Physiotherapy clinics and rehabilitation centres want long, repetitive back massage done by a machine while a therapist supervises. They need a massage robot: a wheeled station with one arm. It is pushed up beside an ordinary couch, finds the patient's back, and presses, kneads and strokes it with a warmed head.

The maker sells through medical dealers. The station must arrive tested, show no loose cables, and be serviceable by a dealer's technician. It is an upper-middle-priced professional machine: cost counts, but after safety and appearance.

It works indoors, up to eight hours a day, among massage oil and wet wiping. Nothing spilled down it may reach the mains. The therapist controls it from a given wireless tablet, 296 x 240 x 12 mm and 0.9 kg, which is charged on the station and lifts out.

| Need | Target or limit |
|---|---|
| Volume | 300 a year |
| Size, ready to work | 1.4 m long, 1.8 m high, base 550 mm wide |
| Mass | 80 kg |
| Working area | 200 to 600 mm beyond the base, 500 mm along the couch, 700 to 900 mm above the floor |
| Pressing force | 20 to 80 N all day, never above 150 N |
| Payload at the tool mount | 3 kg |
| Head surface | 40 °C, cut out at 43 °C |
| Supply | 220 V single-phase, 600 W |
| Stability (IEC 60601-1) | 10° parked, 5° working, side push of 15% of its weight |
| Stop or mains failure | head leaves the patient by 40 mm unaided |
| Tablet position | by hand: 100 mm height, ±50° swivel, ±15° tilt; stays put; no finger traps; takes a hand resting with 20 N |

The designer's answer:

## What pressing on a back does to a cart

Pressing down pushes the head up. The cart then lifts at its patient end and turns about the operator-side wheels. Three load cases follow:

- 80 N at 600 mm out, all day, so within rated torques.
- 150 N at the same place, briefly.
- 3 kg on a stretched, level arm.

## Choosing the arm

| Choice | Option | At the brief's limits | Result |
|---|---|---|---|
| Axes | Four, level links | Head only points down; on a flank sloping 30°, 150 N leaves 75 N of side force | loses |
| | Seven | About 1 kg more at the elbow adds 4 N m to the busiest joint | loses |
| | Six | Head stays square to the skin | chosen |
| First axis | Upright | From the same foot, the shoulder stands 59 mm higher and 50 mm further from the patient | loses |
| | Leaning 60° | Gravity puts 79 × sin 60° = 68 N m on J1, rated 60 | loses |
| | Leaning 30° | 40 N m on J1 | chosen |
| Drive | Belts from the column | 60 N m on a 70 mm pulley pulls 1.7 kN across other joints | loses |
| | Planetary gears | 0.1° of play is 1.8 mm at 1.04 m | loses |
| | Hollow strain-wave modules | One stage of 100 or 80:1, cables through the middle | chosen |

The links are 440 and 465 mm, with a 92 mm elbow offset. At a back height of 700 mm, with the head pointing down, they reach about 820 mm beyond the base.

## Torque, joint by joint

Three module sizes serve two joints each. Link masses are estimates: 1.7, 1.8, 1.2, 1.2 and 0.8 kg from upper arm to head.

| Joint | 3 kg, stretched | 80 N / 150 N at 600 mm, arm's weight ignored | Rated / peak |
|---|---|---|---|
| J1 | 40 N m | 250 mm to the side: 10 / 19 | 60 / 120 |
| J2 | 3 × 9.81 × 1.04 + 40 = 71 | 0.667 m: 53 / 100 | 60 / 120 |
| J3 | 3 × 9.81 × 0.6 + 15 = 33 | 0.35 m: 28 / 53 | 30 / 60 |
| J5 | about 6 | stroking drag, 80 × 0.3 × 0.229 = 5.5 | 10 / 25 |

J4 and J6 see less than their neighbours. Steady pressing stays within the ratings. The stretched payload does not, so that pose is for a short time only.

J2 at 60 N m and 180°/s gives 188 W from a 264 W motor. The medium joints would need 118 W of 137 W, which leaves little for reducer losses, so they do not get full load at full speed.

The links are cored aluminium castings. At mid-length the upper arm is a 68 x 52 mm oval with a 4 mm wall. There 71 N m gives about 7 MPa, where cast A356 bears roughly 50 in fatigue, so casting sets the wall, not strength.

## Holding the arm, and letting the patient go

A sprung pin drops between the teeth of a star wheel on each motor shaft when power fails. The star is clamped between friction linings and slips at 108, 52 and 12 N m at the joint, which spares pin and gears the shock. To be held are 71, 33 and 6 N m. Linings vary, so the slip is set at no less than 1.5 × 71 = 107 and 1.5 × 33 = 50 N m. At 75 N m J2 would have only 4 N m of margin, and a 3 kg payload centred more than 0.15 m beyond the mount would make it slip with the arm stretched. J2's slip lies only 12 N m under peak torque, so each clutch's slip is measured before it is built in.

A braked arm takes about (52 + 9) / 0.31 = 200 N to lift by hand, at which J3 slips first. That is no way off a patient. So a 1500 J supercapacitor buffer carries the arm through a power failure: the head draws back 50 mm, then the brakes set. The stop button triggers the same retreat, and cuts the arm's supply 0.5 s later.

## Keeping the cart down

The base plate is 12.7 mm steel on four braked 75 mm castors. Four more plates, 10.7 kg in all, lie at its patient end, about 0.4 m from the operator-side wheels. They add 42 N m, or 39 N of press at 600 mm. Lift-off there is estimated at 170 N; without them it would be about 130 N, under the 150 N limit. The same moment from a thicker base plate needs about 24 kg and breaks the mass limit.

Above stand two 3 mm steel cheeks 110 mm apart, tied by a web, six straps and a 9.5 mm top plate. Tenons in slots locate them for welding. The electrical units hang on the outside of the cheeks.

## A head that is warm, sealed and measured

Four aluminium studs bear on a heated aluminium plate, so the press bypasses the plastic shell. An O-ring under each stud keeps oil out. A 3 mm acetal disc slows heat toward the wrist. A six-axis sensor sits behind the head: 150 N across the studs is 150 × 0.1135 = 17 N m of its 20. The wrist carries a depth camera.

## The tablet's support

Two 314 mm bars form a parallelogram with a gas spring. They lift the tablet 136 mm. The upper bar's skirts overlap the lower bar by 1.3 mm at the bottom of the lift and 9.7 mm at the top, so no finger enters. Disc springs give friction at swivel and tilt; the tilt's three lie nested in a recess of the support head.

## Materials and processes at 300 a year

| Pieces | Material | Process and what it asks |
|---|---|---|
| Shoulder, upper arm, elbow, forearm, wrist | A356 | sand-cast round a core; 1° draft, 2 mm stock at machined seats |
| Module housings | 6061-T6 | turned; the main seats in one chucking |
| Motor shafts, output flanges | 7075-T6 | turned |
| Star wheels | 301 spring steel | laser-cut |
| Frame, base plate, counterweights | S235 | laser-cut, tapped; straps bent |
| Side shells, base shell, skirt, vent band | ABS | thermoformed, routed |
| Hollow panel | ABS | laser-cut, bent hot |
| Cowl, trim, socket well, camera housing | ABS | moulded; undercut-free or drilled later |
| Head shells | PC-ABS | moulded |
| Nose strip | PETG | thermoformed |
| Joint caps | TPU | moulded; bead strips off the core |
| Support bars, foot, jaws | 6063-T6 | sawn from extrusions |

Bought: reducers, motors, bearings, solenoids, sensor, camera, computer, 600 W medical supply, safety relay, buffer, gas spring and castors.

## Cables, wet and dry

24 V, CAN and the camera lead run through 9 and 8 mm bores. Each module from J1 to J5 has its own lead, clamped at both ends of its stem, so a damaged one is changed with its module. A slip ring serves J6. The tablet's charging lead still shows, between cowl and knuckle and in a slack loop at its dock, and needs a cover there. Mains and data sockets sit at the back of a drained well. The fan is high on the hollow panel, where that faces downward.

## Building and opening it

1. Base, ballast and base shell.
2. Welded frame with its units wired.
3. Both side shells, bonded into one on the nose strip and lowered over the frame; then the cowl.
4. The arm, tested on the bench, on four M6 screws.
5. Tablet support, then the hollow panel.

The hollow panel comes off alone for fuses and plugs.

## Check against the brief

| Target | Verdict |
|---|---|
| Size | Met: about 1200 x 497 x 1610 mm; about 540 mm wide once it has the feet named below, with 30 mm pads; about 1390 mm long at worst, with the tablet at its lowest, tilted and swivelled |
| Mass | Estimated 69 kg against a planned 60; under the limit, to be weighed |
| Working area | Met by link lengths: the far corner needs about 740 of 914 mm; clearance to the cart to be tested |
| 20 to 80 N all day | Steady press within rated torque; strokes across the back and life to be tested |
| 150 N limit | Not shown: the controller backs off only at 150 N, so its trip must be set lower by the overshoot, still to be measured. Within peak torque; lift-off margin of 20 N to be tested |
| 3 kg | Missed as a continuous load: J3 is over its rating when forearm and tool are stretched level, J2 when the arm is stretched; both stay within peak torque. The controller must keep a 3 kg tool pointing down within 600 mm of the base, a limit it doesn't have yet; there J2 carries at most 20 + 40 = 60 N m and J3, with the forearm level, 14 + 15 = 29. Both come close to their ratings on estimated masses, so the motors' warming is to be tested |
| 40 / 43 °C | To be tested |
| 600 W | Met: about 300 W on average and at most 360 + 100 = 460 W, or about 510 W with the supply's losses. Uncapped, the arm alone could draw 25 A × 24 V = 600 W for up to two seconds, so the controller caps it at the buffer's 15 A, 360 W, which slows quick moves |
| 10° parked, 5° working | Estimated 16° and 6°; the second with the tool 800 mm from the middle plane, farther out than the controller's limit of 300 mm. To be tested |
| Side push | Missed: at 1.5 m, the standard's greatest height, it gives 0.15 × 677 N × 1.5 m = 152 N m; the cart's weight holds about 95 N m, and toward the couch, with the arm out, about 65 |
| Head retreat | 50 mm, to be tested |
| Tablet range | Met: 136 mm, ±60°, ±20° |
| Tablet stays put, no finger traps | To be tested |
| 20 N hand on the tablet | Lift and swivel hold by these sums, the friction to be tested; the tilt isn't shown to. Low in the lift, about 2 kg and the hand ask 40 N × 0.27 m = 10.8 N m; the gas spring's push and friction hold (110 + 220) N × 0.038 m = 12.5 N m. With 90 N of friction they would hold only 7.6 N m, and more push instead would raise the support when the tablet is lifted out. Turned 60° on its leaning swivel, the tablet asks 40 N × sin 30° × 0.47 m × sin 60° = 8 N m, or 9 with the hand at its side; 3700 N of spring give about 14. At the tablet's upper edge the hand asks 20 N × 0.125 m = 2.5 N m of the tilt, and the tablet's own weight about 0.3; three disc springs give about 3 N m, where one would give roughly 1 and let it tip to its stop. That is too close, so a fourth must go into a deeper recess. Lift and tilt move harder by hand for it |
| Spills | To be tested, also whether oil and disinfectant craze the ABS and PC-ABS |
| Cost | Not costed; the parts must be priced before release |

The side push is the main weakness. More ballast does not help, since the push grows with the weight. A track about 170 mm wider would cure it sideways, which the width limit does not allow. A sign stops nobody, so the slim base must get four feet, lowered wherever it stands and before the arm can start: 510 mm apart, they fit the width limit and hold 677 N × 0.255 m = 173 N m. For a push toward the couch, the patient-side pair must stand 152 / 677 = 0.225 m beyond the centre of mass, about 30 mm past the base, and farther with a payload. All four must leave the castors on the floor, or the press would lift the cart sooner, and a pedal must raise them without power, so that the cart can still be rolled away from a patient under a dead arm. While it is rolled it holds only the 95 N m; whether free castors give way before it tips is to be tested. With the arm stretched fully sideways and loaded, the cart would tip at about 3.5° on its castors, so the controller's limit is a safety function. That limit is 300 mm off the middle plane: there the arm and 3 kg take 12 + 9 = 21 N m from the feet's 173, where at 800 mm they take 31 + 24 = 55 and the side push would win. But at 300 mm 173 − 21 = 152 N m is no more than the push itself, so the limit must come in to the 250 mm that the working area needs. That leaves 173 − 17 − 152 = 4 N m, to be tested; feet 10 mm farther apart, at the width limit, would add 3. The controller also backs off at 60 N across the cart.

The model below doesn't have these feet yet. Their guides, the pedal's linkage, the switch that lets the arm start, and the way they take load while the castors stay on the floor have to be worked out. The feet must be made before release, and tested together with the clutches, the tablet's friction and the controller's limits.

design.py (build123d, millimetres) builds the pieces and their assembly, and ends with product, the parts list, where each made piece names the folder of its shop programs. Part 1 of 5:

FILE: design.py
"""AI massage robot: a crescent column on castors, a tablet on a gas-sprung support, and a six-axis arm with a warmed head.

The patient lies toward +x. Each link has its origin on its own axis, z along the link and y along the pitch axes.
Each joint module has its origin in its output face and z toward its drive board.
"""

import math
from collections import defaultdict
from dataclasses import dataclass
from functools import cache

from build123d import *


# ---------------------------------------------------------------- arm: axes and pose
LEAN = 30  # of J1 and of the tablet's swivel, toward the patient
J1_AT = (123, 0, 1189)  # on J1, level with J2
SHOULDER_OFFSET, UPPER_ARM, ELBOW_OFFSET, FOREARM = 86, 440, 92, 465
J2_ANGLE, J3_ANGLE, J5_ANGLE = -8, 129, 27  # from the stretched arm
J1_FACE, J2_FACE, J3_FACE, J4_FACE, J5_FACE, J6_FACE = 81, 68, 52, 96, 54, 106  # output faces, from each link's origin
PAYLOAD = 3

# ---------------------------------------------------------------- arm: housings
CAST_WALL, CAST_DRAFT, BORE_STOCK = 4, 1, 2
J1_BARREL, J2_BARREL, J3_BARREL, J4_BARREL, WRIST_BARREL = 86, 88, 78, 72, 58
J1_LENGTH, J2_LENGTH, J3_LENGTH, J4_LENGTH, J5_LENGTH = 86, 95, 92, 100, 78  # from the output face to the barrel's back
J4_DOME, BLEND, WRIST_BLEND, ZERO_MARK = 16, 10, 8, (2.5, 1)  # a drilled mark, by which a joint is zeroed: across and deep
J6_ROOM, J6_BORE_DEPTH, WRIST_OPENING, WRIST_WINDOW = 69, 84, 45, (17.5, 24)  # the window for J6's leads: from J5's axis, across
PILOT, SEAM, LIP = 1.5, 0.5, 2  # recess that centres a link on its output, gap between two links, rim under a cap
UNDERCUT = (1.2, 4)  # machined behind that rim for the cap's bead: deep and wide
HUB_WALL, HUB_HOLE, HUB_EDGE = 7, 20, 6
SHOULDER_HUB, ELBOW_HUB, WRIST_HUB = 56, 66, 42  # from the output face to the cap
# Necks: x, y from, y to, z from, z to.
SHOULDER_NECK = [(9, -41, 41, -68, 2), (43, -26, 26, -45, 3), (80, -25, 25, -42, 30)]
ELBOW_NECK = [(-86, -33, 33, -1, 70), (-47, -32, 32, -15, 47), (-8, -36, 36, -35, 35)]
SHOULDER_WAY = [(15, -24, 24, -37, -4), (43, -20, 20, -39, -3), (75, -20, 20, -35, 10)]  # cored for the harness
ELBOW_WAY = [(-80, -25, 25, 6, 46), (-47, -26, 22, -9, 41), (-15, -29, 8, -24, 26)]
# Tubes: z, middle in y, half width in x, half width in y.
UPPER_ARM_ROWS = [(0, 96, 39, 24), (55, 96, 38, 26), (130, 95, 35, 26), (215, 95, 34, 26), (300, 95, 34, 26), (375, 92, 35, 27), (440, 85, 35, 28)]
FOREARM_ROWS = [(146, 0, 36, 36), (172, 9, 34, 32), (210, 31, 28, 24), (255, 53, 24, 19), (310, 71, 22, 17), (365, 79, 23, 17), (415, 78, 25, 19), (465, 75, 25, 17)]
BAND_FROM, BAND_TO, BAND_WALL = 122, 146, 2.5  # the dark band at the forearm's root
SPIGOT, SPIGOT_LENGTH, SPIGOT_SCREWS = 58, 20, 6  # under that band
WRIST_RINGS, WRIST_RING, PITCH_RING, WRIST_RING_WALL = (86, 96), 7, 4, 1  # along the tool; their widths; the wall
FOOT_FLANGE, FOOT_CIRCLE, FOOT_THICK, FOOT_FACE = 107, 97, 8, 123  # the face lies this far under J2
CONTROLLER, CONTROLLER_HOLE, CONTROLLER_CIRCLE, CONTROLLER_POST, CONTROLLER_PLUG = 68, 14, 61, 25, 17


@dataclass(frozen=True)
class Cap:
    d: float
    height: float
    opening: float  # in the housing under it
    flat: float = 0  # from the axis, where it meets the neck
    lobe: tuple = ()  # runs up onto the next barrel: radius, height on the axis, rise in degrees, length


CAP_WALL, CAP_BEAD, CAP_RING = 2, 0.45, 5
J1_CAP, J2_CAP, J3_CAP = Cap(84, 17, 73, lobe=(26, 11, 19, 63)), Cap(86, 11, 52, 31), Cap(74, 11, 63)
ARM_CAP, FOREARM_CAP = Cap(66, 5, 58), Cap(48, 5, 42)

# ---------------------------------------------------------------- joint modules
THIN_BEARING, THIN_BEARINGS = 4, {(10, 15): (6700, 2), (12, 18): (6701, 3), (17, 23): (6703, 4), (20, 27): (6704, 6)}  # width; number and grams
KEY, KEY_LENGTH, CORD, PIN = 2, 6, 1, 3
BEARING_FIT, SLIP_FIT = 0.008, 0.04  # a bearing's own seat is k5; on its way there the shaft is under size
STAR, SHIELD, BOARD, COVER, COVER_GAP = 1.52, 0.46, 1.6, 1.52, 4
STAR_TEETH, STAR_TOOTH, PIN_GAP, STROKE, SOLENOID_MOUTH = 4, 3, 0.7, 2.2, 5  # the gap lies between the released pin and the star; the solenoid's seat opens outward
# The brake's slip clutch, along the shaft from the rear wall's back.
HUB_FRONT, HUB_PRESS, HUB_FLANGE, HUB_LIP, STAR_Z, LINING, LINING_FRICTION = -5.5, 0.02, 0.8, 0.7, 1, 0.5, 0.3
PRESSURE_PLATE, HUB_FLAT = 0.76, 0.4  # two flats on the hub, this deep, turn the plate
WAVE_SPRING, SNAP_RING, SNAP_GROOVE = (3.4, 7), 0.6, (0.7, 0.3)  # fitted and free height; thickness; width and depth
MOTOR_RING, OUTPUT_RING, SLIP_RING = (3.5, 1.2), (6.5, 1.2, 1.2), (7.9, 18)  # width and thickness; width, hub and disc; diameter and length
BOND, END_FLOAT, LINER = 0.02, 0.3, 0.2  # play of a bonded seat; room behind the rear bearing's outer ring; round the motor's leads
SEAL, SEAL_SLEEVE = (4, 2.5), 4.5  # how much wider than its track, and how long; the length of that track
PILOT_LENGTH, MOUNT_FLANGE = 2.5, 4
# The harness. A port on a board is a latched header of 2 + 2 poles, whose plug leads its wires off along the port's y.
HEADER, BUS_PLUG, PLUG_EXIT, LATCH, PORT_X = (15, 5.5, 5), 5, 8, (3.5, 0.8, 0.4), 1.5  # the plug's height; its wires' height over the board; wide, thick and barb
PORT_POLES, CAN_PITCH, POLE_HOLE = (-5, 0, 4.7), 2, 2.1  # 24 V, 0 V and the CAN pair, along the header; the board's holes for the first two
STEM_SOCKET, STEM_SPIGOT, STEM_PLUG, BUNDLE, STEM_LINER, BUSH = (14, 8), 5, 12, 5.8, 0.25, 1  # across and high; the bush's head stands this high on the board
COUPLER, COUPLER_AT = (5, 12), (103, 9.4)  # in the camera's lead: across and long; angle and radius of its inner end
LEAD_ANGLE, LEAD_SLOT, LEAD_WINDOW, LEAD_BRIDGE = 120, 8, 5.6, 3  # the slot runs through as a window, and opens outward behind a bridge
TIE_DEPTH = 8.5  # of the tapped holes
SEAT_LEAD = 0.3  # leads the module's back into the link


@dataclass(frozen=True)
class Module:
    name: str
    d: float  # over the reducer
    seat: float  # the link's bore round the motor
    output: float  # the turning ring
    spline: float  # the reducer's bore, for both pilots
    flange: float
    ring: float  # z of the fixed ring's front
    gear: float  # z of the reducer's back
    output_screws: tuple  # circle, thread, length, count
    mount_screws: tuple
    stator: float
    rotor: float
    stack: float  # over the windings
    shaft: tuple  # bore and outside of its bearings
    stem: tuple
    bore: float
    solenoid: tuple  # across, long, and the brake's pin
    slip: float  # N m at the joint, where the brake begins to slip
    port: float  # from the axis to the board's two ports
    ratio: int
    torque: tuple  # rated and peak, N m
    speed: int
    watts: int
    grams: tuple  # fixed ring, output ring, wave generator, stator, rotor, solenoid, pin

    body = property(lambda m: m.seat - 1.1)
    journal = property(lambda m: m.shaft[0] + BEARING_FIT)
    sleeve = property(lambda m: m.shaft[0] + 2)  # of the brake's hub, and the seal's track
    clutch = property(lambda m: m.shaft[0] + 6)  # over its linings and spring
    spring = property(lambda m: round(4000 * m.slip / m.ratio / (2 * LINING_FRICTION * (m.sleeve + m.clutch)) / 5) * 5)  # N on the two linings
    shoulder = property(lambda m: m.gear + MOUNT_FLANGE)  # z where it bears on the link
    mount_depth = property(lambda m: m.ring + m.mount_screws[2] - m.shoulder + m.mount_screws[1])  # of the link's tapped holes
    nose = property(lambda m: m.flange + 3)  # z of the motor shaft's front
    generator = property(lambda m: m.nose + 1)  # z of the groove for the wave generator's ring
    front_bearing = property(lambda m: m.gear + 1.5)
    motor = property(lambda m: m.gear + 7)
    split = property(lambda m: m.motor + m.stack + 3)  # z between front and rear housing
    rear_bearing = property(lambda m: m.split - PILOT)
    wall = property(lambda m: m.split + 1 + m.solenoid[1])  # z of the rear wall's back
    tail = property(lambda m: m.wall + 4.1)  # z of the motor shaft's back
    stem_end = property(lambda m: m.tail + OUTPUT_RING[1] + OUTPUT_RING[2])
    board = property(lambda m: m.wall + 8)
    cover = property(lambda m: m.board + BOARD + COVER_GAP)
    brake = property(lambda m: (m.body - m.solenoid[0]) / 2 - 0.2)  # radius of the brake's pin
    tie = property(lambda m: 5 * math.ceil((m.cover + COVER - m.split + 3.5) / 5))  # length of the screws that close the module
    tie_circle = property(lambda m: (m.body + m.stator) / 2)
    keys = property(lambda m: (m.nose + 4.5 + KEY_LENGTH / 2, m.motor + m.stack / 2))


LARGE = Module("Large", 70, 58.6, 56, 39.6, 4, 11, 26, (48, 4, 20, 8), (64, 3, 25, 12), 50, 31, 22, (20, 27), (12, 18), 9, (13, 12, 4), 108, 13, 100, (60, 120), 180, 264, (215, 165, 70, 165, 48, 9, 1))
MEDIUM = Module("Medium", 60, 49.6, 48, 33.6, 4, 12, 23, (41, 3, 16, 8), (55, 2.5, 20, 12), 42, 27, 19, (20, 27), (12, 18), 9, (10, 12, 4), 52, 11.3, 80, (30, 60), 225, 137, (120, 110, 40, 100, 26, 5, 1))
SMALL = Module("Small", 50, 42.6, 39, 27.6, 3, 9, 20, (33, 3, 16, 6), (46, 2, 20, 12), 35, 23, 22, (17, 23), (10, 15), 8, (8, 10, 3), 12, 11.3, 80, (10, 25), 225, 63, (75, 62, 20, 88, 24, 2.7, 0.45))
MODULES = (LARGE, MEDIUM, SMALL)
CLOCKING = {"J1": -90, "J2": 120, "J3": 90, "J4": -90, "J5": 0, "J6": 0}  # each module is turned in its seat, so that its plugs face the way to its neighbour

# ---------------------------------------------------------------- camera, coupling and head (in the wrist's frame)
CAMERA, CAMERA_Z, CAMERA_Y, CAMERA_SCREWS = (98, 26, 24), 22, 51, 45  # length, width, depth; middle; back
LENS, LENS_PITCH, CAMERA_PLUG = 8, 30, 6
FAIRING_WALL, FAIRING_TAIL, FAIRING_SCREW, FAIRING_BELLY = 2.5, (66, 13), (24.5, 7), (38, -4, 25)  # the belly's y, and z and radius of its round end
COUPLING_END, COUPLING_BORE, LOCK_Z, KEY_Z = 135, 44, 124, 117.4
SENSOR, SENSOR_BORE, SENSOR_BASE, SENSOR_END, COUPLING_FLOOR = 48, 22, 6, 115.5, 119.5  # the force sensor inside the coupling
LOCK_HEAD, LOCK_THREAD = (14, 9), (1, 6.4)  # across and high; from the coupling's skin inward
LOCK_ANGLE, GUIDE_ANGLE, KEY_ANGLE = 26, -12, -72  # round the tool
KEY_STEM, KEY_LEAD, GUIDE_SLOT, GUIDE_END = (6, 3), 2.5, 3.2, 126
LOCK_HOLE, LOCK_DEPTH, CORE_BORE, CONTACT_Z, CONTACT_PLATE = 4, 2, 32, 126, 6
HEAD_SOCKET, SOCKET_PILOT, SOCKET_TAG = 24, 0.8, 6  # across; how far it enters the coupling's floor; radius of its tags
NECK, NECK_END, HEAD, HEAD_SEAM, HEAD_END, HEAD_WALL, HEAD_STEP = 56, 154, 96, 181, 208, 2.5, 2  # the lower shell stands this far proud of the upper
HEAT_PLATE, HEAT_THICK, BARRIER, POST, POST_BORE, POST_CIRCLE = 64, 4.76, 3, 36, 16, 26
STUD, STUD_CIRCLE, STUD_LENGTH, STUD_COUNT, STUD_ANGLE, STUD_THREAD = 30, 44, 21, 4, -16, 10
STUD_SEAL, STUD_SQUEEZE, STUD_LIFT = (24, 2), 0.4, 0.15  # the O-ring under each stud: bore and cord; the stud itself stands clear of the shell

# ---------------------------------------------------------------- column
SHELL, JOINT_GAP, GLUE_LINE = 4, 0.3, 0.1
BASE_BOTTOM, BASE_TOP, BASE_FLARE, BASE_EDGE = 85, 228, 3, 6
NOSE_X, NOSE_SLOPE = -306, 0.12  # the nose is a straight line, rising from the base's top
# Level sections: z, x of the widest place, half width, length behind that place, fullness of the nose.
COLUMN_ROWS = [(200, 0, 241, 259, 2.1), (400, 0, 202, 250, 2.1), (600, 0, 172, 255, 2.1), (800, 0, 157, 310, 2.1), (1000, 20, 152, 400, 2.15), (1200, 40, 149, 500, 2.6)]
BASE_ROW, TAIL_FULLNESS = (0, 237, 257, 2.1), 2.6
HOLLOW_CENTRE, HOLLOW_R, HOLLOW_FROM = (430, 690), 480, -40  # the crescent: an arc, and below this angle a straight
TOP_DEPTH, COWL_RIM, CREST_R, RIM_R = 99, 22, 65, 8  # the top lies this far under J2
SLOPE_FROM, SLOPE = (-231, 865), 28  # the sloping face toward the operator
COWL_SEAM = [(-330, 772), (-236, 772), (-168, 968), (-66, 1150)]
DISH_DEPTH, DISH_SLOPE, DISH_LAND = 19, 24.5, 14
RIDGE_WIDTH, GRILLE, RIB = 88, (10, 6, 3), 1.2  # slots: count, pitch, width; they run on as grooves this deep
RIDGE_FOOT, RIDGE_BROW = 78, (-4, 130)  # the steep face under the speaker, in the tablet support's frame
GROMMET, GROMMET_Z = 8, 96  # for the tablet's lead
TRIM_WIDTH, TRIM_WALL, TRIM_BACK, TRIM_DROP, COLLAR, COLLAR_HEIGHT = 254, 2.5, 62, 48, 168, 19
SKIRT_TOP, SKIRT_END, SKIRT_CORNER = 185, 104, 30
VENT_BOTTOM, VENT_END, VENT_SLOT, VENT_PITCH, VENT_RAIL = 197, -137, 4.8, 10.5, 8
DECK_LEDGE, DECK_BACK = 34, 160
PILLARS, PILLAR, PILLAR_THREAD = [(x, side * y) for x, y in ((-90, 208), (100, 211)) for side in (-1, 1)], 12.7, 18
LIGHT = (255, 383, 691, 24, 3)  # bottom, shoulder, top, wide, narrow
NOSE_STRIP, NOSE_STRIP_WALL, NOSE_BOND, LIGHT_LENS = (60, 236, 764), 3, 0.2, 3  # width, bottom and top of the strip behind the nose
NOTCH_CUTTER, NOTCH_STANDOFF = 63, 12  # the light's notches end in this cutter's curve
STOP_Z, START_Z, BUTTON_HOLE = 729, 796, 22
STOP_BUTTON, START_BUTTON, MAINS_SWITCH = (29, 13), (24, 9), (28, 7)  # across, high
OVAL_AT, OVAL_FROM, OVAL, OVAL_GAP = (-120, 695), 120, (92, 44, 4), 1.5  # x, z; y where its draft begins; length, height, rise in degrees
SHELL_SCREWS = [(84, 1045), (-35, 869), (-69, 672), (-51, 518), (-24, 434), (91, 265)]  # x, z
SHELL_THREAD, SHELL_RECESS, SCREW_WELL = 3, 1.1, (15.875, 8, 1.3)  # their heads lie this far under the skin, in oval wells: ball cutter, its travel and depth
PANEL_SCREWS = 180  # apart
FAN, FAN_AT, FAN_SLOTS, FAN_WASHER, FAN_RECESS = (80, 25), 600, (7, 9, 4), 2, 0.4  # high on the hollow panel, where that looks down; slots: count, pitch, width
# The mains inlet and the data ports lie at the back of a well in the base's upright tail, out of the way of what runs down the column
WELL_AT, WELL, WELL_WALL, WELL_DRAFT, WELL_FLANGE = (230, 195), (166, 38), 2.5, 2, (192, 52)  # x and z of its floor; inside: wide and high
WELL_CUT = (269, 66, 45.4)  # its window ends in the disc cutter's curve: x and y of the path's ends, and height
INLET_AT, INLET, PORTS_AT, PORTS = -44, (28, 48), 38, (28, 60)  # y; cut-out
MAINS_SWITCH_AT = (172, 135)  # x, z

# ---------------------------------------------------------------- frame
PLATE_Z, PLATE, CHEEK, WEB, STRAP, NOSE_PLATE, TOP_THICK = 100, 12.7, 3.04, 3.04, 3.04, 6.35, 9.53
TENON, STRAP_TENON, TENON_PLAY = 24, 10, 0.2  # tenons and slots locate the pieces for welding
WEB_TENONS, NOSE_TENONS, TOP_TENON = (270, 420, 590, 730), (0, 150), -10
WEIGHT_FROM, WEIGHT_WIDTH, WEIGHT_PLATES, WEIGHT_SCREWS = 152, 290, 4, (195, 180)  # the counterweight; its screws: x, apart
CHEEK_GAP, CHEEK_FRONT, CHEEK_BACK, WEB_X, WEB_TOP = 110, -190, 148, -140, 800
STRAP_WIDTH, TAB_WIDTH, BEND_R = 22, 14, 3.2
TAB_SPLAY = (0, 0, 0, 1, 1.5, 3)  # degrees: a long tab is a chord of its shell
SOLE_X, SOLE_WIDTH, SOLE_SCREWS = (-168, 90), 36, 64
TOP_PLATE, TOP_SCREW, SPACER, SLEEVE, SPEAKER_AT = (-100, 47), (-82, 40), 20, 9, 145
TOP_WINDOW, NOSE_WINDOW = (-69, 40, 56), (78, 100, 80)  # they keep the column's head light: x, length and width
# The cables cross the cheeks by three windows: x, z and radius of each corner.
WINDOWS = {"Low": [(-128, 145, 15), (-5, 145, 15), (-5, 185, 15), (-128, 185, 15)], "Middle": [(-40, 215, 15), (125, 215, 12), (-40, 402, 12)],
           "Top": [(-145, 805, 15), (-77, 805, 15), (-40, 935, 30), (20, 1020, 15), (-45, 1060, 15), (-145, 885, 30)]}
GUARD_WALL, GUARD_LIP = 1.2, 3
# Units on the cheeks: x, z, side, width, height, depth.
UNITS = {"Supply": (-112, 372, 1, 127, 230, 41), "Network switch": (-128, 600, 1, 70, 100, 25), "Converter": (-117, 350, -1, 74, 74, 32),
         "Safety relay": (-118, 520, -1, 99, 114, 23), "Computer": (-125, 700, -1, 90, 103, 35), "Fuse block": (-121, 255, -1, 64, 44, 30),
         "Brake chopper": (-122, 730, 1, 64, 70, 25), "Buffer": (80, 164, 1, 100, 68, 60)}
EAR, EARTH_AT, LANE = 2, (30, 180), 114  # the cables run this far from the middle
CASTOR_AT, WHEEL, WHEEL_WIDTH, TRAIL = [(-220, 155), (186, 174)], 75, 54, 22  # each pair's stems

# ---------------------------------------------------------------- tablet support (z along the swivel, x into the column)
SWIVEL_AT, PAD, SWIVEL_RANGE = (-204, 0, 942), 24, 60
FOOT = (78, 50, 5, 38)  # width, height, flange, boss
FOOT_SCREWS, SWIVEL_PIN, STOP_R = (58, 24), 16, 14
# Disc springs to DIN 2093: bore, outside, thickness, height when free and as fitted
SWIVEL_SPRING, TILT_SPRING = (16.3, 31.5, 1.75, 2.45, 1.95), (6.2, 12.5, 0.5, 0.85, 0.6)  # 3700 N and 290 N
TILT_STACK = 3  # tilt springs, nested in a recess of the support head: 870 N
BAR, BAR_ANGLE, BAR_LOWEST, PIN_X, PIN_Z, PIN_PITCH = 314, 37, 0, -45, 79, 38
BAR_WIDTH, BAR_WALL, BAR_WEB, BAR_FLANGE, BAR_END, BAR_MITRE, BAR_PIN = 36, 2.5, 8, 18.8, 8, 35, 5  # web and flange: from the pins
UPPER_BAR_WIDTH, BAR_LEDGE, BAR_SKIRT, SKIRT_PLAY = 40, 10.8, 20.5, 0.3  # the upper bar's skirts lap the lower bar over the whole lift, so no finger gets between
FORK, FORK_FLOOR, FORK_FROM = 10, -17, 52  # the slot in the knuckle
TABLET_LEAD, LEAD_HOLE, LEAD_Z, HEAD_FORK = 3, 6, 90, (-31, 26)  # the lead's way through knuckle and support head
GAS_PIN, GAS_INSET, GAS_BODY, GAS_ROD = 60, 6, 15, 6
TONGUE, CHEEK_STEP = 30.4, 18
TILT_AT, TILT_RANGE, TILT_WEB, TILT_WALL, TILT_FLANGE, TILT_CHANNEL, TILT_SCREWS = (-84, 27), 20, 16, 6, 14.8, 48, 36
TABLET, TABLET_RISE, SCREEN, CRADLE, CRADLE_HUB = (296, 240, 12), 5, (272, 216), 4.76, 100
SIDE_JAW, BOTTOM_JAW, JAW_WALL, JAW_BACK, JAW_HOOK = 48, 130, 3, 5.5, 10
JAW_PAD, JAW_GAP, DOCK, DOCK_AT = (40, 2, 9), 1.4, (20, 8), -45  # foam in the side jaws, and what it is squeezed to; the charging dock

# ---------------------------------------------------------------- fasteners
CLEAR = {2: 2.2, 2.5: 2.9, 3: 3.4, 4: 4.5, 5: 5.5, 6: 6.6, 8: 9}
PITCH = {2: 0.4, 2.5: 0.45, 3: 0.5, 4: 0.7, 5: 0.8, 6: 1, 8: 1.25, 12: 1.75}
CAP_HEAD = {2: 3.8, 2.5: 4.5, 3: 5.5, 4: 7, 5: 8.5, 6: 10, 8: 13}
HEX_KEY = {2: 1.5, 2.5: 2, 3: 2.5, 4: 3, 5: 4, 6: 5, 8: 6}
SUNK_HEAD = 2.24  # times the thread, ISO 10642
DOWEL_PRESS = 0.02  # a dowel's hole is reamed this much under size

UP, DOWN = (Align.CENTER, Align.CENTER, Align.MIN), (Align.CENTER, Align.CENTER, Align.MAX)
FLIP = Rot(180, 0, 0)


# ================================================================ sketches and features
def sin(degrees):
    return math.sin(math.radians(degrees))


def cos(degrees):
    return math.cos(math.radians(degrees))


def tan(degrees):
    return math.tan(math.radians(degrees))


def facing(point, normal, x=None):
    """A place at the point with its z along the normal."""
    normal = Vector(normal).normalized()
    x = Vector(x or ((0, 1, 0) if abs(normal.X) > 0.9 else (1, 0, 0)))
    return Plane(point, x - normal * x.dot(normal), normal).location


def at(place, x=0, y=0, z=0):
    return (place * Pos(x, y, z)).position


def way(place, x=0, y=0, z=1):
    return at(place, x, y, z) - place.position


def circle_of(d, count, z=0, start=0, turn=Rot()):
    return [Rot(0, 0, start + 360 * k / count) * Pos(d / 2, 0, z) * turn for k in range(count)]


def radial(d, z, angle):
    return Rot(0, 0, angle) * Pos(d / 2, 0, z) * Rot(0, 90, 0)


def grid(wide, high, z=0):
    return [Pos(i * wide / 2, j * high / 2, z) for i in (-1, 1) for j in (-1, 1)]


def area(points):
    return sum(a[0] * b[1] - a[1] * b[0] for a, b in zip(points, points[1:] + points[:1])) / 2


def outline(points, plane=Plane.XY):
    """A polygon; a third number at a corner is its radius."""
    with BuildSketch(plane) as sketch:
        Polygon(*[p[:2] for p in (points if area(points) > 0 else points[::-1])], align=None)
        for x, y, radius in (p for p in points if len(p) == 3):
            fillet(sketch.vertices().sort_by_distance((x, y, 0))[0], radius)
    return sketch.sketch


def section(points, lead=0.0):
    """The half section (r, z) of a round piece, with a lead-in on every square outside corner that has room for one."""
    points, broken = points if area(points) > 0 else points[::-1], []
    for a, b, c in zip(points[-1:] + points[:-1], points, points[1:] + points[:1]):
        u, v = Vector(b[:2]) - Vector(a[:2]), Vector(c[:2]) - Vector(b[:2])
        if lead and len(b) == 2 and b[0] > 0 and u.cross(v).Z > 0 and abs(u.dot(v)) < 1e-6 and min(u.length, v.length) > 3 * lead:
            broken += [tuple(Vector(b) + step.normalized() * lead)[:2] for step in (-u, v)]
        else:
            broken.append(b)
    return outline(broken, Plane.XZ)


def tube(inside, outside, start, end, lead=0.0):
    return section([(inside / 2, start), (outside / 2, start), (outside / 2, end), (inside / 2, end)], lead)


def oval(place, front, back, half, fullness, tail=None):
    """A smooth closed section, from an ellipse (fullness 2) toward a rounded box."""
    points = []
    for angle in range(0, 360, 15):
        c, s = cos(angle), sin(angle)
        n = tail if tail and c > 0 else fullness
        r = (abs(c) ** n + abs(s) ** n) ** (-1 / n)
        points.append(at(place, (back if c > 0 else front) * r * c, half * r * s))
    return Face(Wire([Edge.make_spline(points, periodic=True, parameters=list(range(len(points) + 1)))]))


def drill(spots, d, depth, above=0.0):
    """Holes that run down each spot's z."""
    with Locations(*[spot * Pos(0, 0, above) for spot in spots]):
        Cylinder(d / 2, depth + above, align=DOWN, mode=Mode.SUBTRACT)


def countersink(spots, thread, depth, recess=0.0):
    with Locations(*spots):
        CounterSinkHole(CLEAR[thread] / 2, SUNK_HEAD * thread / 2 + recess, depth, 90)


def placed_at(place, shape, mode=Mode.ADD):
    add(shape.moved(place), mode=mode)


# ================================================================ frames
J1_FRAME = Pos(J1_AT) * Rot(0, LEAN, 0)
UPPER_FRAME = J1_FRAME * Pos(SHOULDER_OFFSET, 0, 0) * Rot(0, J2_ANGLE, 0)
ELBOW_FRAME = UPPER_FRAME * Pos(0, 0, UPPER_ARM) * Rot(0, J3_ANGLE, 0)
FOREARM_FRAME = ELBOW_FRAME * Pos(-ELBOW_OFFSET, 0, 0)
WRIST_FRAME = FOREARM_FRAME * Pos(0, 0, FOREARM) * Rot(0, J5_ANGLE, 0)
SUPPORT_FRAME = Pos(SWIVEL_AT) * Rot(0, LEAN, 0)
SIDEWAYS = Rot(90, 0, 0)  # z toward -y, y up

# Each module in the link that houses it, and again in the link that it turns.
J1_SEAT, J2_SEAT = Pos(0, 0, -J1_FACE), Pos(SHOULDER_OFFSET, J2_FACE, 0) * SIDEWAYS
J3_SEAT, J4_SEAT = Pos(0, J3_FACE, 0) * SIDEWAYS, Pos(-ELBOW_OFFSET, 0, J4_FACE) * FLIP
J5_SEAT, J6_SEAT = Pos(0, J5_FACE, 0) * SIDEWAYS, Pos(0, 0, J6_FACE) * FLIP
J2_HUB, J3_HUB, J5_HUB = Pos(0, J2_FACE, 0) * SIDEWAYS, Pos(0, J3_FACE, UPPER_ARM) * SIDEWAYS, Pos(0, J5_FACE, FOREARM) * SIDEWAYS


# ================================================================ column: skin
def nose(z):
    return NOSE_X + (z - BASE_TOP) * NOSE_SLOPE


def on_nose(z):
    """A place on the nose, z outward and y up."""
    return facing((nose(z), 0, z), (-1, 0, NOSE_SLOPE), (0, -1, 0))


STOP_SPOT = on_nose(STOP_Z) * Pos(0, 0, 0.17)  # formed walls are thickest at the nose


@cache
def column(inset=0.0):
    with BuildPart() as skin:
        loft([oval(Pos(x, 0, z), x - nose(z) - inset, back - inset, half - inset, full, TAIL_FULLNESS) for z, x, half, back, full in COLUMN_ROWS])
    return skin.part


def base_plan(z, inset=0.0):
    x, half, back, full = BASE_ROW
    more = (BASE_TOP - z) * tan(BASE_FLARE) - inset
    return oval(Pos(x, 0, z), x - NOSE_X + 1 + more, back + more, half + more, full, TAIL_FULLNESS)


def base(bottom, top, inset=0.0, edge=0.0):
    with BuildPart() as skin:
        loft([base_plan(bottom, inset), base_plan(top, inset)])
        if edge:
            fillet(skin.edges().group_by(Axis.Z)[-1], edge)
    return skin.part


def on_side(solid, x, z, side=-1):
    """The place on a solid's flank at x and z, with its own z outward."""
    point, normal = min(solid.find_intersection_points(Axis((x, side * 400, z), (0, -side, 0))), key=lambda hit: -side * hit[0].Y)
    return facing(point, normal * math.copysign(1, normal.Y * side))


def hollow(s, y=0.0, depth=0.0):
    """A place on the hollow face, s along it from where its arc begins: x up the face, z toward the patient."""
    angle = HOLLOW_FROM + math.degrees(max(s, 0) / HOLLOW_R)
    out, up = Vector(cos(angle), 0, -sin(angle)), Vector(sin(angle), 0, cos(angle))
    return facing(Vector(HOLLOW_CENTRE[0], y, HOLLOW_CENTRE[1]) - out * (HOLLOW_R + depth) + up * min(s, 0), out, up)


def along_hollow(x, z):
    """How far up the hollow face a point lies."""
    angle = math.degrees(math.atan2(z - HOLLOW_CENTRE[1], HOLLOW_CENTRE[0] - x))
    return HOLLOW_R * math.radians(angle - HOLLOW_FROM) if angle > HOLLOW_FROM else (Vector(x, 0, z) - hollow(0).position).dot(way(hollow(0), 1, 0, 0))


def xz(point):
    return point.X, point.Z


def under_top(x, depth=0.0):
    """x, z of a point under the column's top, measured across from J1."""
    return xz(at(J1_FRAME, x, 0, -TOP_DEPTH - depth))


def crossing(a, b, c, d):
    """Where the line through a and b meets that through c and d."""
    a, b, c, d = map(Vector, (a, b, c, d))
    return tuple(a + (b - a) * ((c - a).cross(d - c).Z / (b - a).cross(d - c).Z))[:2]


PANEL_FROM = (BASE_TOP + JOINT_GAP - hollow(0, 0, SHELL).position.Z) / cos(HOLLOW_FROM)
PANEL_TO = along_hollow(*under_top(69, 2))


def before_panel(depth=SHELL + JOINT_GAP):
    """Side view of all that lies in front of the hollow panel."""
    low, start, middle, end = (xz(hollow(s, 0, depth).position) for s in (PANEL_FROM - 60, 0, PANEL_TO / 2, PANEL_TO + 60))
    with BuildSketch(Plane.XZ) as sketch:
        with BuildLine():
            Polyline(end, (end[0], 1250), (-400, 1250), (-400, low[1]), low, start)
            ThreePointArc(start, middle, end)
        make_face()
    return sketch.sketch


def over_seam(lower=0.0):
    """Side view of all that lies above the seam between cowl and side shells."""
    tongue, foot, knee, head = ((x + lower, z - lower) for x, z in COWL_SEAM)
    rim = [under_top(x, COWL_RIM + lower) for x in (0, 200)]
    return outline([tongue, (*foot, 8), (*knee, 900), (*crossing(knee, head, *rim), CREST_R - COWL_RIM), rim[1], (rim[1][0], 1300), (tongue[0], 1300)], Plane.XZ)


def across(sketch, half=300):
    with BuildPart() as prism:
        extrude(sketch, half, both=True)
    return prism.part


def side_shell_outline():
    with BuildSketch() as sketch:
        add(Plane.XZ.to_local_coords(before_panel()))
        add(Plane.XZ.to_local_coords(over_seam(JOINT_GAP)), mode=Mode.SUBTRACT)
        with Locations((0, BASE_TOP + JOINT_GAP)):
            Rectangle(1000, 1200, align=(Align.CENTER, Align.MIN), mode=Mode.INTERSECT)
    return Plane.XZ * sketch.sketch


def oval_window(less=0.0):
    with BuildSketch(Plane.XZ) as sketch:
        with Locations(OVAL_AT):
            SlotOverall(OVAL[0] - 2 * less, OVAL[1] - 2 * less, rotation=OVAL[2])
    return sketch.sketch


def light_notches():
    """Each notch in a side shell's nose edge: its depth in y, and the two ends of the cutter's path."""
    bottom, shoulder, top, wide, narrow = LIGHT
    run = math.sqrt((NOTCH_CUTTER / 2) ** 2 - NOTCH_STANDOFF ** 2)
    ends = lambda a, b: [xz(at(on_nose(z), 0, 0, NOTCH_STANDOFF)) for z in (a + run, b - run)]
    return [(wide / 2, *ends(bottom, shoulder - wide / 2)), (narrow / 2, *ends(shoulder - wide, top))]


def light_eye():
    return on_nose(LIGHT[1] - LIGHT[3] / 2)


@cache
def shell_screws(side):
    return [on_side(column(), x, z, side) for x, z in SHELL_SCREWS]


def screw_well():
    """In its screw's frame."""
    ball, travel, depth = SCREW_WELL
    with BuildPart() as well:
        with BuildSketch(Plane.XY.offset(ball / 2 - depth)):
            SlotCenterToCenter(travel, ball)
            split(bisect_by=Plane.XZ)
        revolve(axis=Axis((0, 0, ball / 2 - depth), (1, 0, 0)))
    return well.part


def side_shell(side):
    with BuildPart() as shell:
        add(column())
        extrude(side_shell_outline().moved(Pos(0, side * JOINT_GAP / 2, 0)), 300, dir=(0, side, 0), mode=Mode.INTERSECT)
        add(column(SHELL), mode=Mode.SUBTRACT)
        for depth, *ends in light_notches():
            with BuildSketch(Plane.XZ):
                with BuildLine():
                    path = Line(*ends)
                SlotArc(path, NOTCH_CUTTER)
            extrude(amount=depth, both=True, mode=Mode.SUBTRACT)
        drill([light_eye()], LIGHT[3], 12, 2)
        drill([on_nose(STOP_Z)], BUTTON_HOLE + 0.5, 12, 2)
        for spot in shell_screws(side):
            placed_at(spot, screw_well(), Mode.SUBTRACT)
        countersink(shell_screws(side), SHELL_THREAD, 8, SHELL_RECESS)
        if side < 0:
            extrude(oval_window(), 300, mode=Mode.SUBTRACT)
    return shell.part


def make_near_shell():
    return side_shell(-1)


def make_far_shell():
    return side_shell(1)


def make_oval_cover():
    """A rebate round its edge leaves a shadow gap in the shell."""
    with BuildPart() as cover:
        for less, depth in ((0.1, OVAL_GAP), (OVAL_GAP, -0.5)):
            add(extrude(oval_window(less).moved(Pos(0, -OVAL_FROM, 0)), 50, taper=0.6, mode=Mode.PRIVATE) & column(depth))
        add(column(SHELL - 0.5), mode=Mode.SUBTRACT)
    return cover.part


BEHIND_NOSE = SHELL + NOSE_BOND + NOSE_STRIP_WALL
LENS_SPOT, LED_SPOT = on_nose(LIGHT[0]) * Pos(0, 0, -SHELL), on_nose(LIGHT[0]) * Pos(0, 0, -BEHIND_NOSE - GLUE_LINE)


def make_nose_strip():
    """Both side shells are bonded on it and their seam is filled, which makes them one shell. It is clear for the light, and backs the stop button."""
    wide, bottom, top = NOSE_STRIP
    with BuildPart() as strip:
        add(column(SHELL + NOSE_BOND))
        with Locations((CHEEK_FRONT, 0, bottom)):
            Box(200, wide, top - bottom, align=(Align.MAX, Align.CENTER, Align.MIN), mode=Mode.INTERSECT)
        add(column(BEHIND_NOSE), mode=Mode.SUBTRACT)
        drill([on_nose(STOP_Z)], BUTTON_HOLE + 0.5, 12, 2)
    return strip.part


def make_light_lens():
    """Lies on the nose strip, sunk in the notches of both side shells."""
    bottom, shoulder, top, wide, narrow = LIGHT
    rise = lambda z: (z - bottom) * math.hypot(1, NOSE_SLOPE)
    with BuildPart() as lens:
        with BuildSketch():
            with Locations((0, rise(shoulder - wide / 2))):
                Circle(wide / 2 - 0.05)
                Rectangle(wide - 0.1, rise(shoulder - wide / 2) - 2.5, align=(Align.CENTER, Align.MAX))
                Rectangle(narrow - 0.1, rise(top) - rise(shoulder - wide / 2) - 2.5, align=(Align.CENTER, Align.MIN))
        extrude(amount=LIGHT_LENS)
    return lens.part


@cache
def panel_rows():
    """Stations up the hollow panel, and its half width at each."""
    stations = [PANEL_FROM + (PANEL_TO - PANEL_FROM) * k / 40 for k in range(41)]
    return [(s, on_side(column(), *xz(hollow(s, 0, SHELL).position), 1).position.Y - 1) for s in stations]


def panel_screws():
    return [hollow(along_hollow(x, z), side * PANEL_SCREWS / 2) for x, z in SHELL_SCREWS[::2] + SHELL_SCREWS[-1:] for side in (-1, 1)]


FAN_PITCH = FAN[0] - 8.5
FAN_SAG = HOLLOW_R - math.sqrt(HOLLOW_R ** 2 - (FAN_PITCH / 2) ** 2)  # of the panel, at the fan's screws
FAN_SPOT = hollow(FAN_AT) * Pos(0, 0, FAN_SAG - SHELL - FAN_WASHER)


def fan_screws(z=0.0):
    return [hollow(FAN_AT) * spot for spot in grid(FAN_PITCH, FAN_PITCH, FAN_SAG + z)]


def fan_slots():
    """Each slot's station up the panel, and its outline there."""
    count, pitch, width = FAN_SLOTS
    offsets = [pitch * (k - (count - 1) / 2) for k in range(count)]
    return [(FAN_AT + offset, SlotOverall(2 * math.sqrt((FAN[0] / 2 - 4) ** 2 - offset ** 2), width, rotation=90)) for offset in offsets]


def make_hollow_panel():
    slots = [hollow(s) * slot for s, slot in fan_slots()]
    with BuildPart() as panel:
        loft([outline([(-half, SHELL), (half, SHELL), (half, -2 * SHELL), (-half, -2 * SHELL)], Plane(hollow(s) * Rot(0, 90, 90))) for s, half in panel_rows()])
        add(across(before_panel(0)), mode=Mode.INTERSECT)
        add(across(before_panel(SHELL)), mode=Mode.SUBTRACT)
        for slot in slots:
            extrude(slot, 2 * SHELL, both=True, mode=Mode.SUBTRACT)
        countersink(panel_screws(), SHELL_THREAD, 8, SHELL_RECESS)
        countersink(fan_screws(1), 4, 8, FAN_RECESS + 1)
    return panel.part


def on_slope(distance, depth=0.0, angle=SLOPE):
    """x, z of a point up the sloping face."""
    return SLOPE_FROM[0] + distance * sin(angle) + depth * cos(angle), SLOPE_FROM[1] + distance * cos(angle) - depth * sin(angle)


def crest(depth=0.0):
    """Side view of all that lies under the sloping face and the top."""
    slope, top = [on_slope(d, depth) for d in (-200, 100)], [under_top(x, depth) for x in (0, 400)]
    return outline([slope[0], (*crossing(*slope, *top), CREST_R - depth), top[1], (top[1][0], 100), (slope[0][0], 100)], Plane.XZ)


def ridge(more=0.0):
    """Side view of the ridge in the dish, as a solid across the cowl."""
    pad = lambda x, z: xz(at(SUPPORT_FRAME, x + more, 0, z))
    return across(outline([pad(PAD + 14, -62), pad(PAD, -34), pad(PAD, RIDGE_FOOT), (*pad(*RIDGE_BROW), 50 - more), (*pad(-10, 182), 40 - more), pad(16, 228), pad(70, 228), pad(70, -62)], Plane.XZ))


def dish(more=0.0):
    """The recess in the sloping face, less the ridge that carries the tablet support and the speaker."""
    rim = [on_slope(d) for d in range(70, 331, 52)]
    half = [(x, on_side(column(), x, z, 1).position.Y - DISH_LAND + more, z) for x, z in rim]
    tip = on_slope(28 - 2 * more)
    edge = [(x, -y, z) for x, y, z in half[::-1]] + [(tip[0], 0, tip[1])] + half
    plan = Face(Wire([Edge.make_spline(edge), Edge.make_line(edge[-1], edge[0])]))
    floor = [on_slope(d, DISH_DEPTH + more, DISH_SLOPE) for d in (-100, 400)]
    with BuildPart() as recess:
        extrude(plan.moved(Pos(-1, 0, 10)), 90, dir=(0.1, 0, -1))
        add(across(outline([*floor, (-400, floor[1][1]), (-400, floor[0][1])], Plane.XZ)), mode=Mode.INTERSECT)
        flanks = outline([(side * (RIDGE_WIDTH / 2 - more - narrower), z) for side, z, narrower in ((-1, 850, -2), (1, 850, -2), (1, 1200, 10), (-1, 1200, 10))], Plane.YZ)
        add(ridge(more) & across(flanks), mode=Mode.SUBTRACT)
    return recess.part


@cache
def cowl_skin(depth=0.0):
    """The column's head as a solid; with a depth, the room inside it."""
    with BuildPart() as skin:
        add(column(depth))
        add(across(crest(depth)), mode=Mode.INTERSECT)
        fillet([e for e in skin.edges() if e.geom_type == GeomType.BSPLINE and e.bounding_box().min.Z > BASE_TOP], RIM_R - depth)
        add(dish(depth), mode=Mode.SUBTRACT)
    return skin.part


def cowl_openings():
    """The speaker's slots with their grooves, and the notch round the arm's foot under the trim."""
    (count, pitch, width), middle = GRILLE, at(SUPPORT_FRAME, 0, 0, 140).X
    with BuildPart() as openings:
        with BuildSketch(Plane.XY.offset(GROMMET_SPOT.position.Z + GROMMET)):
            with Locations((middle + 8, 0)), GridLocations(0, pitch, 1, count):
                SlotOverall(66, width - 1)
        extrude(amount=110, taper=-0.8)
        add(ridge(RIB), mode=Mode.SUBTRACT)
        with BuildSketch(Plane.XY.offset(1030)):
            with Locations((middle, 0)), GridLocations(0, pitch, 1, count):
                SlotOverall(13, width - 2)
        extrude(amount=110, taper=-0.8)
        with BuildSketch(Plane.XY.offset(1040)):
            with Locations((under_top(-FOOT_FLANGE / 2 - 4)[0], 0)):
                RectangleRounded(200, FOOT_FLANGE + 4, 30, align=(Align.MIN, Align.CENTER))
        extrude(amount=130, taper=-1)
    return openings.part


def support_screws(x):
    return [SUPPORT_FRAME * Pos(x, 0, 0) * Rot(0, -90, 0) * spot for spot in grid(*FOOT_SCREWS[::-1])]


RIDGE_LEAN = math.degrees(math.atan2(PAD - RIDGE_BROW[0], RIDGE_BROW[1] - RIDGE_FOOT))
GROMMET_SPOT = SUPPORT_FRAME * Pos(PAD - (GROMMET_Z - RIDGE_FOOT) * tan(RIDGE_LEAN), 0, GROMMET_Z) * Rot(0, -90 - RIDGE_LEAN, 0)


def make_grommet():
    r, hole = (GROMMET - GLUE_LINE) / 2, TABLET_LEAD / 2
    with BuildPart() as grommet:
        revolve(section([(hole, -SHELL - 2.5), (r - 0.3, -SHELL - 2.5), (r + 0.7, -SHELL - 0.2), (r, -SHELL - 0.2), (r, 0), (r + 1.5, 0), (r + 1.5, 1.5, 1), (hole, 1.5)]))
    return grommet.part


def cowl_screws(z):
    return [Pos(TOP_SCREW[0], side * TOP_SCREW[1], z) for side in (-1, 1)]


def top_screws():
    return [J1_FRAME * spot for spot in cowl_screws(-TOP_DEPTH)]


@cache
def cowl_reach():
    """All that lies above the seam, and the dish, which dips under it."""
    with BuildPart() as reach:
        add(across(over_seam()))
        add(across(before_panel(), 280), mode=Mode.INTERSECT)
        add(dish(SHELL + 1))
    return reach.part


def cowl_shell():
    with BuildPart() as shell:
        add(cowl_skin())
        add(cowl_reach(), mode=Mode.INTERSECT)
        add(cowl_skin(SHELL), mode=Mode.SUBTRACT)
        add(cowl_openings(), mode=Mode.SUBTRACT)
    return shell.part


def make_cowl():
    with BuildPart() as cowl:
        add(cowl_shell())
        drill([on_nose(START_Z)], BUTTON_HOLE + 0.5, 12, 2)
        drill(support_screws(PAD), SLEEVE + 0.5, 8, 1)
        drill([GROMMET_SPOT], GROMMET, 6, 1)
        countersink(top_screws(), 5, 6)
    return cowl.part


def collar(inset=0.0):
    """The raised part of the trim round the arm's foot, in J1's frame."""
    with BuildPart() as boss:
        with BuildSketch(Plane.XY.offset(-TOP_DEPTH - inset)) as plan:
            Circle(COLLAR / 2 - inset)
            with Locations((TRIM_BACK - 3 - inset, 0)):
                Rectangle(COLLAR, COLLAR, align=(Align.MIN, Align.CENTER), mode=Mode.SUBTRACT)
            fillet(plan.vertices(), 20 - inset)
        extrude(amount=COLLAR_HEIGHT, taper=8)
        fillet(boss.edges().group_by(Axis.Z)[-1], 7 - inset)
    return boss.part


def under_trim(depth):
    return across(crest(depth)).moved(J1_FRAME.inverse())


def trim_plan():
    front = (J1_FRAME.inverse() * Pos(on_slope(300)[0], 0, on_slope(300)[1])).position.X - 10
    with BuildPart() as plan:
        extrude(outline([(x, side * TRIM_WIDTH / 2, 5) for x, side in ((front, -1), (TRIM_BACK, -1), (TRIM_BACK, 1), (front, 1))], Plane.XY.offset(-TOP_DEPTH - TRIM_DROP)), 2 * TRIM_DROP, taper=0.6)
    return plan.part


@cache
def whole_trim():
    """In J1's frame."""
    with BuildPart() as trim:
        add(under_trim(-TRIM_WALL))
        add(trim_plan(), mode=Mode.INTERSECT)
        add(collar())
        add(under_trim(0), mode=Mode.SUBTRACT)
        add(collar(TRIM_WALL), mode=Mode.SUBTRACT)
        drill([Pos(0, 0, 0)], J1_BARREL + 1, 200)
    return trim.part


def trim_gate(start, half, draft):
    return extrude(outline([(start, -half), (100, -half), (100, half), (start, half)], Plane.XY.offset(-TOP_DEPTH - 1)), 30, taper=draft, mode=Mode.PRIVATE)


def make_top_trim():
    # Open toward the patient, so that it slides on round the arm's foot once that is screwed down
    with BuildPart() as trim:
        add(whole_trim())
        add(trim_gate(0, J1_BARREL / 2 + 0.5, -0.6), mode=Mode.SUBTRACT)
    return trim.part


def make_trim_filler():
    # Closes that opening behind the foot
    with BuildPart() as filler:
        add(whole_trim())
        add(trim_gate(15, J1_BARREL / 2 + 0.5 - GLUE_LINE / 2, 0.6), mode=Mode.INTERSECT)
    return filler.part


# ================================================================ base
def deck_opening():
    with BuildSketch() as sketch:
        add(base_plan(BASE_TOP, DECK_LEDGE).moved(Pos(0, 0, -BASE_TOP)))
        with Locations((DECK_BACK, 0)):
            Rectangle(300, 600, align=(Align.MIN, Align.CENTER), mode=Mode.SUBTRACT)
        fillet([v for v in sketch.vertices() if abs(v.X - DECK_BACK) < 0.01], 20)
    return sketch.sketch

def before_x(x, bottom):
    with Locations((x, 0, bottom)):
        return Box(400, 600, 200, align=(Align.MAX, Align.CENTER, Align.MIN), mode=Mode.PRIVATE)


def deck_screws():
    return [Pos(x, y, BASE_TOP) for x, y in PILLARS]


@cache
def mains_switch_spot():
    return on_side(base(BASE_BOTTOM, BASE_TOP), *MAINS_SWITCH_AT)


def make_base_shell():
    with BuildPart() as shell:
        add(base(BASE_BOTTOM, BASE_TOP, 0, BASE_EDGE))
        add(base(BASE_BOTTOM - 5, BASE_TOP - SHELL, SHELL, BASE_EDGE - SHELL), mode=Mode.SUBTRACT)
        extrude(deck_opening().moved(Pos(0, 0, VENT_BOTTOM)), 50, dir=(0, 0, 1), mode=Mode.SUBTRACT)
        add(before_x(VENT_END, VENT_BOTTOM - GLUE_LINE), mode=Mode.SUBTRACT)
        countersink(deck_screws(), 4, 8)
        drill([mains_switch_spot()], BUTTON_HOLE + 0.5, 10, 2)
        with BuildSketch(Plane.XY.offset(WELL_AT[1])), Locations((WELL_CUT[0], 0)):
            SlotCenterToCenter(2 * WELL_CUT[1], NOTCH_CUTTER, rotation=90)
        extrude(amount=WELL_CUT[2] / 2, both=True, mode=Mode.SUBTRACT)
    return shell.part


def in_well(y=0.0):
    """A place on the well's floor: x up, z outward."""
    return facing((WELL_AT[0], y, WELL_AT[1]), (1, 0, 0), (0, 0, 1))


def socket_screws(z=0.0):
    return [in_well(y) * Pos(0, side * (size[1] / 2 + 6), z) for y, size in ((INLET_AT, INLET), (PORTS_AT, PORTS)) for side in (-1, 1)]


def well_room(wall=0.0):
    """Its draft drains it."""
    with BuildPart() as room:
        with BuildSketch(Plane(in_well() * Pos(0, 0, -wall))):
            RectangleRounded(WELL[1] + 2 * wall, WELL[0] + 2 * wall, 3 + wall)
        extrude(amount=45, taper=-WELL_DRAFT)
    return room.part


def round_base(more):
    return base(BASE_BOTTOM, BASE_TOP + 30, -GLUE_LINE - more)


def make_socket_well():
    """Its flange is bonded on the base shell all round."""
    with BuildPart() as well:
        with BuildSketch(Plane(in_well() * Pos(0, 0, 12))):
            RectangleRounded(*WELL_FLANGE[::-1], 5)
        extrude(amount=30, taper=1)
        add(round_base(0), mode=Mode.SUBTRACT)
        add(well_room(WELL_WALL))
        add(round_base(WELL_WALL), mode=Mode.INTERSECT)
        add(well_room(), mode=Mode.SUBTRACT)
        for y, size in ((INLET_AT, INLET), (PORTS_AT, PORTS)):
            with BuildSketch(Plane(in_well(y))):
                RectangleRounded(*size, 1)
            extrude(amount=WELL_WALL, both=True, mode=Mode.SUBTRACT)
        drill(socket_screws(), CLEAR[3], WELL_WALL)
    return well.part


def make_skirt():
    with BuildPart() as skirt:
        add(base(BASE_BOTTOM, SKIRT_TOP + 5, -SHELL - GLUE_LINE))
        add(base(BASE_BOTTOM - 5, BASE_TOP, -GLUE_LINE), mode=Mode.SUBTRACT)
        add(across(outline([(-400, 0), (SKIRT_END, 0), (SKIRT_END, SKIRT_TOP, SKIRT_CORNER), (-400, SKIRT_TOP)], Plane.XZ)), mode=Mode.INTERSECT)
    return skirt.part


@cache
def vent_slots():
    """The floor of each slot, x across the wall."""
    line = base_plan(BASE_TOP - 12, SHELL / 2).outer_wire()
    steps = [0.5 + k * VENT_PITCH / line.length for k in range(-40, 41)]
    return [Pos(p.X, p.Y, VENT_BOTTOM + VENT_RAIL) * Rot(0, 0, math.degrees(math.atan2(t.Y, t.X)) - 90) for u in steps for p, t in [(line @ u, line % u)] if p.X < VENT_END - 7]


def make_vent_band():
    """A comb: the side shells close its slots from above."""
    with BuildPart() as band:
        add(base(VENT_BOTTOM, BASE_TOP))
        add(base(BASE_BOTTOM, BASE_TOP + 5, SHELL), mode=Mode.SUBTRACT)
        add(before_x(VENT_END - GLUE_LINE, BASE_BOTTOM), mode=Mode.INTERSECT)
        with Locations(*vent_slots()):
            Box(4 * SHELL, VENT_SLOT, 40, align=UP, mode=Mode.SUBTRACT)
    return band.part


def make_vent_filter():
    with BuildPart() as foam:
        add(base(VENT_BOTTOM, BASE_TOP - 1, SHELL + 0.05))
        add(base(BASE_BOTTOM, BASE_TOP + 5, SHELL + 5), mode=Mode.SUBTRACT)
        add(before_x(VENT_END - 2, BASE_BOTTOM), mode=Mode.INTERSECT)
    return foam.part


def make_deck_mat():
    with BuildPart() as mat:
        with BuildSketch() as sketch:
            add(base_plan(BASE_TOP, BASE_EDGE + 1).moved(Pos(0, 0, -BASE_TOP)))
            with Locations((hollow(PANEL_FROM).position.X + 10, 0)):
                Rectangle(200, 500, align=(Align.MIN, Align.CENTER), mode=Mode.INTERSECT)
            fillet([v for v in sketch.vertices() if abs(v.Y) > 1], 4)
        extrude(amount=3, dir=(0, 0, 1))
    return mat.part


# ================================================================ frame
PLATE_TOP = PLATE_Z + PLATE
CHEEK_OUT = CHEEK_GAP / 2 + CHEEK
NOSE_FRAME = SUPPORT_FRAME * Pos(PAD + SHELL + SPACER + NOSE_PLATE, 0, 0) * Rot(0, -90, 0)
SPEAKER_SPOT = NOSE_FRAME * Pos(SPEAKER_AT, 0, NOSE_PLATE)
EARTH_SPOT = Pos(EARTH_AT[0], -CHEEK_OUT, EARTH_AT[1]) * SIDEWAYS
CASTORS = [Pos(x, side * y, 0) for x, y in CASTOR_AT for side in (-1, 1)]


def sole_screws(z, bars=SOLE_X):
    return [Pos(x, side * SOLE_SCREWS / 2, z) for x in bars for side in (-1, 1)]


def weight_screws(z):
    return [Pos(WEIGHT_SCREWS[0], side * WEIGHT_SCREWS[1] / 2, z) for side in (-1, 1)]


def make_base_plate():
    with BuildPart() as plate:
        with BuildSketch():
            add(base_plan(BASE_TOP, -1).moved(Pos(0, 0, -BASE_TOP)))
            with Locations((-40, 0)), GridLocations(70, 250, 3, 2):
                Circle(20, mode=Mode.SUBTRACT)  # air
        extrude(amount=PLATE, dir=(0, 0, 1))
        drill([spot * Pos(0, 0, PLATE) for spot in CASTORS], 12, PLATE)
        drill(sole_screws(PLATE) + weight_screws(PLATE), 8, PLATE)
        drill([Pos(x, y, PLATE) for x, y in PILLARS], CLEAR[4], PLATE)
    return plate.part


def make_counterweight():
    """One of a stack in the base's tail. It keeps the cart down when the head presses at full reach, and when the arm reaches sideways."""
    with BuildPart() as weight:
        with BuildSketch():
            add(base_plan(BASE_TOP, SHELL).moved(Pos(0, 0, -BASE_TOP)))
            with Locations((WEIGHT_FROM, 0)):
                Rectangle(200, WEIGHT_WIDTH, align=(Align.MIN, Align.CENTER), mode=Mode.INTERSECT)
        extrude(amount=PLATE, dir=(0, 0, 1))
        drill(weight_screws(PLATE), 10, PLATE)
    return weight.part


def make_pillar():
    length = BASE_TOP - SHELL - PLATE_TOP
    with BuildPart() as pillar:
        Cylinder(PILLAR / 2, length, align=UP)
        drill([Pos(0, 0, length), FLIP], 4, PILLAR_THREAD)
    return pillar.part


def make_spacer():
    with BuildPart() as spacer:
        revolve(tube(CLEAR[5], PILLAR, 0, SPACER))
    return spacer.part


def make_sole_bar():
    with BuildPart() as bar:
        Box(SOLE_WIDTH, CHEEK_GAP, PLATE, align=UP)
        Box(TENON, 2 * CHEEK_OUT, PLATE, align=UP)
        drill([Pos(0, side * SOLE_SCREWS / 2, PLATE) for side in (-1, 1)], CLEAR[8], PLATE)
    return bar.part


def strap_frame(k):
    """The strap for the k-th shell screw lies on the hollow panel's back: x up it, z into the column."""
    return hollow(along_hollow(*SHELL_SCREWS[k]), 0, SHELL) * FLIP


def unit_screws(name):
    """In the unit's own frame: on its ears, above and below it."""
    *_, wide, high, _ = UNITS[name]
    return [spot for spot in grid(wide - 16, high + 12, EAR) if wide > 80 or spot.position.X * spot.position.Y > 0]


def unit_frame(name):
    x, z, side, *_ = UNITS[name]
    return facing((x, side * CHEEK_OUT, z), (0, side, 0), (-side, 0, 0))


def cheek_screws():
    return [Pos(*xz((unit_frame(name) * spot).position), CHEEK) for name in UNITS for spot in unit_screws(name)]


def tenon(frame, x, length, bottom, top, play=0.0):
    """Side view of a tenon at x along a piece of the frame; with play, of its slot."""
    return outline([xz(at(frame, x + end * (length + play) / 2, 0, z)) for end, z in ((-1, bottom - play / 2), (1, bottom - play / 2), (1, top + play / 2), (-1, top + play / 2))])


def make_cheek():
    """In the cart's x and z. Both cheeks have the holes for all the units."""
    backs = [[xz(at(strap_frame(k), x, 0, STRAP)) for x in (0, 10)] for k in range(len(SHELL_SCREWS))]
    top = [xz(at(J1_FRAME, x, 0, -FOOT_FACE - TOP_THICK)) for x in (0, 10)]
    slope = [xz(at(NOSE_FRAME, x, 0, NOSE_PLATE + 6)) for x in (0, 10)]
    edges = [[(0, PLATE_TOP), (1, PLATE_TOP)], [(CHEEK_FRONT, 0), (CHEEK_FRONT, 1)], slope, top, *backs, [(CHEEK_BACK, 0), (CHEEK_BACK, 1)]]
    with BuildPart() as cheek:
        extrude(outline([crossing(*a, *b) for a, b in zip(edges, edges[1:] + edges[:1])]), CHEEK)
        extrude(tenon(J1_FRAME * Pos(0, 0, -FOOT_FACE - TOP_THICK), TOP_TENON, TENON, -1, TOP_THICK / 2), CHEEK)
        for k in range(len(SHELL_SCREWS)):
            extrude(tenon(strap_frame(k), 0, STRAP_TENON, 0.5, STRAP + 1), CHEEK)
        for frame, places, thick in ((Pos(0, 0, PLATE_TOP), SOLE_X, PLATE), (facing((WEB_X, 0, 0), (1, 0, 0), (0, 0, 1)), WEB_TENONS, WEB), (NOSE_FRAME, NOSE_TENONS, NOSE_PLATE)):
            for x in places:
                extrude(tenon(frame, x, TENON, 0, thick, TENON_PLAY), CHEEK, mode=Mode.SUBTRACT)
        for window in WINDOWS.values():
            extrude(outline(window), CHEEK, mode=Mode.SUBTRACT)
        drill(cheek_screws(), 4, CHEEK)
        drill([Pos(*EARTH_AT, CHEEK)], 5, CHEEK)
    return cheek.part
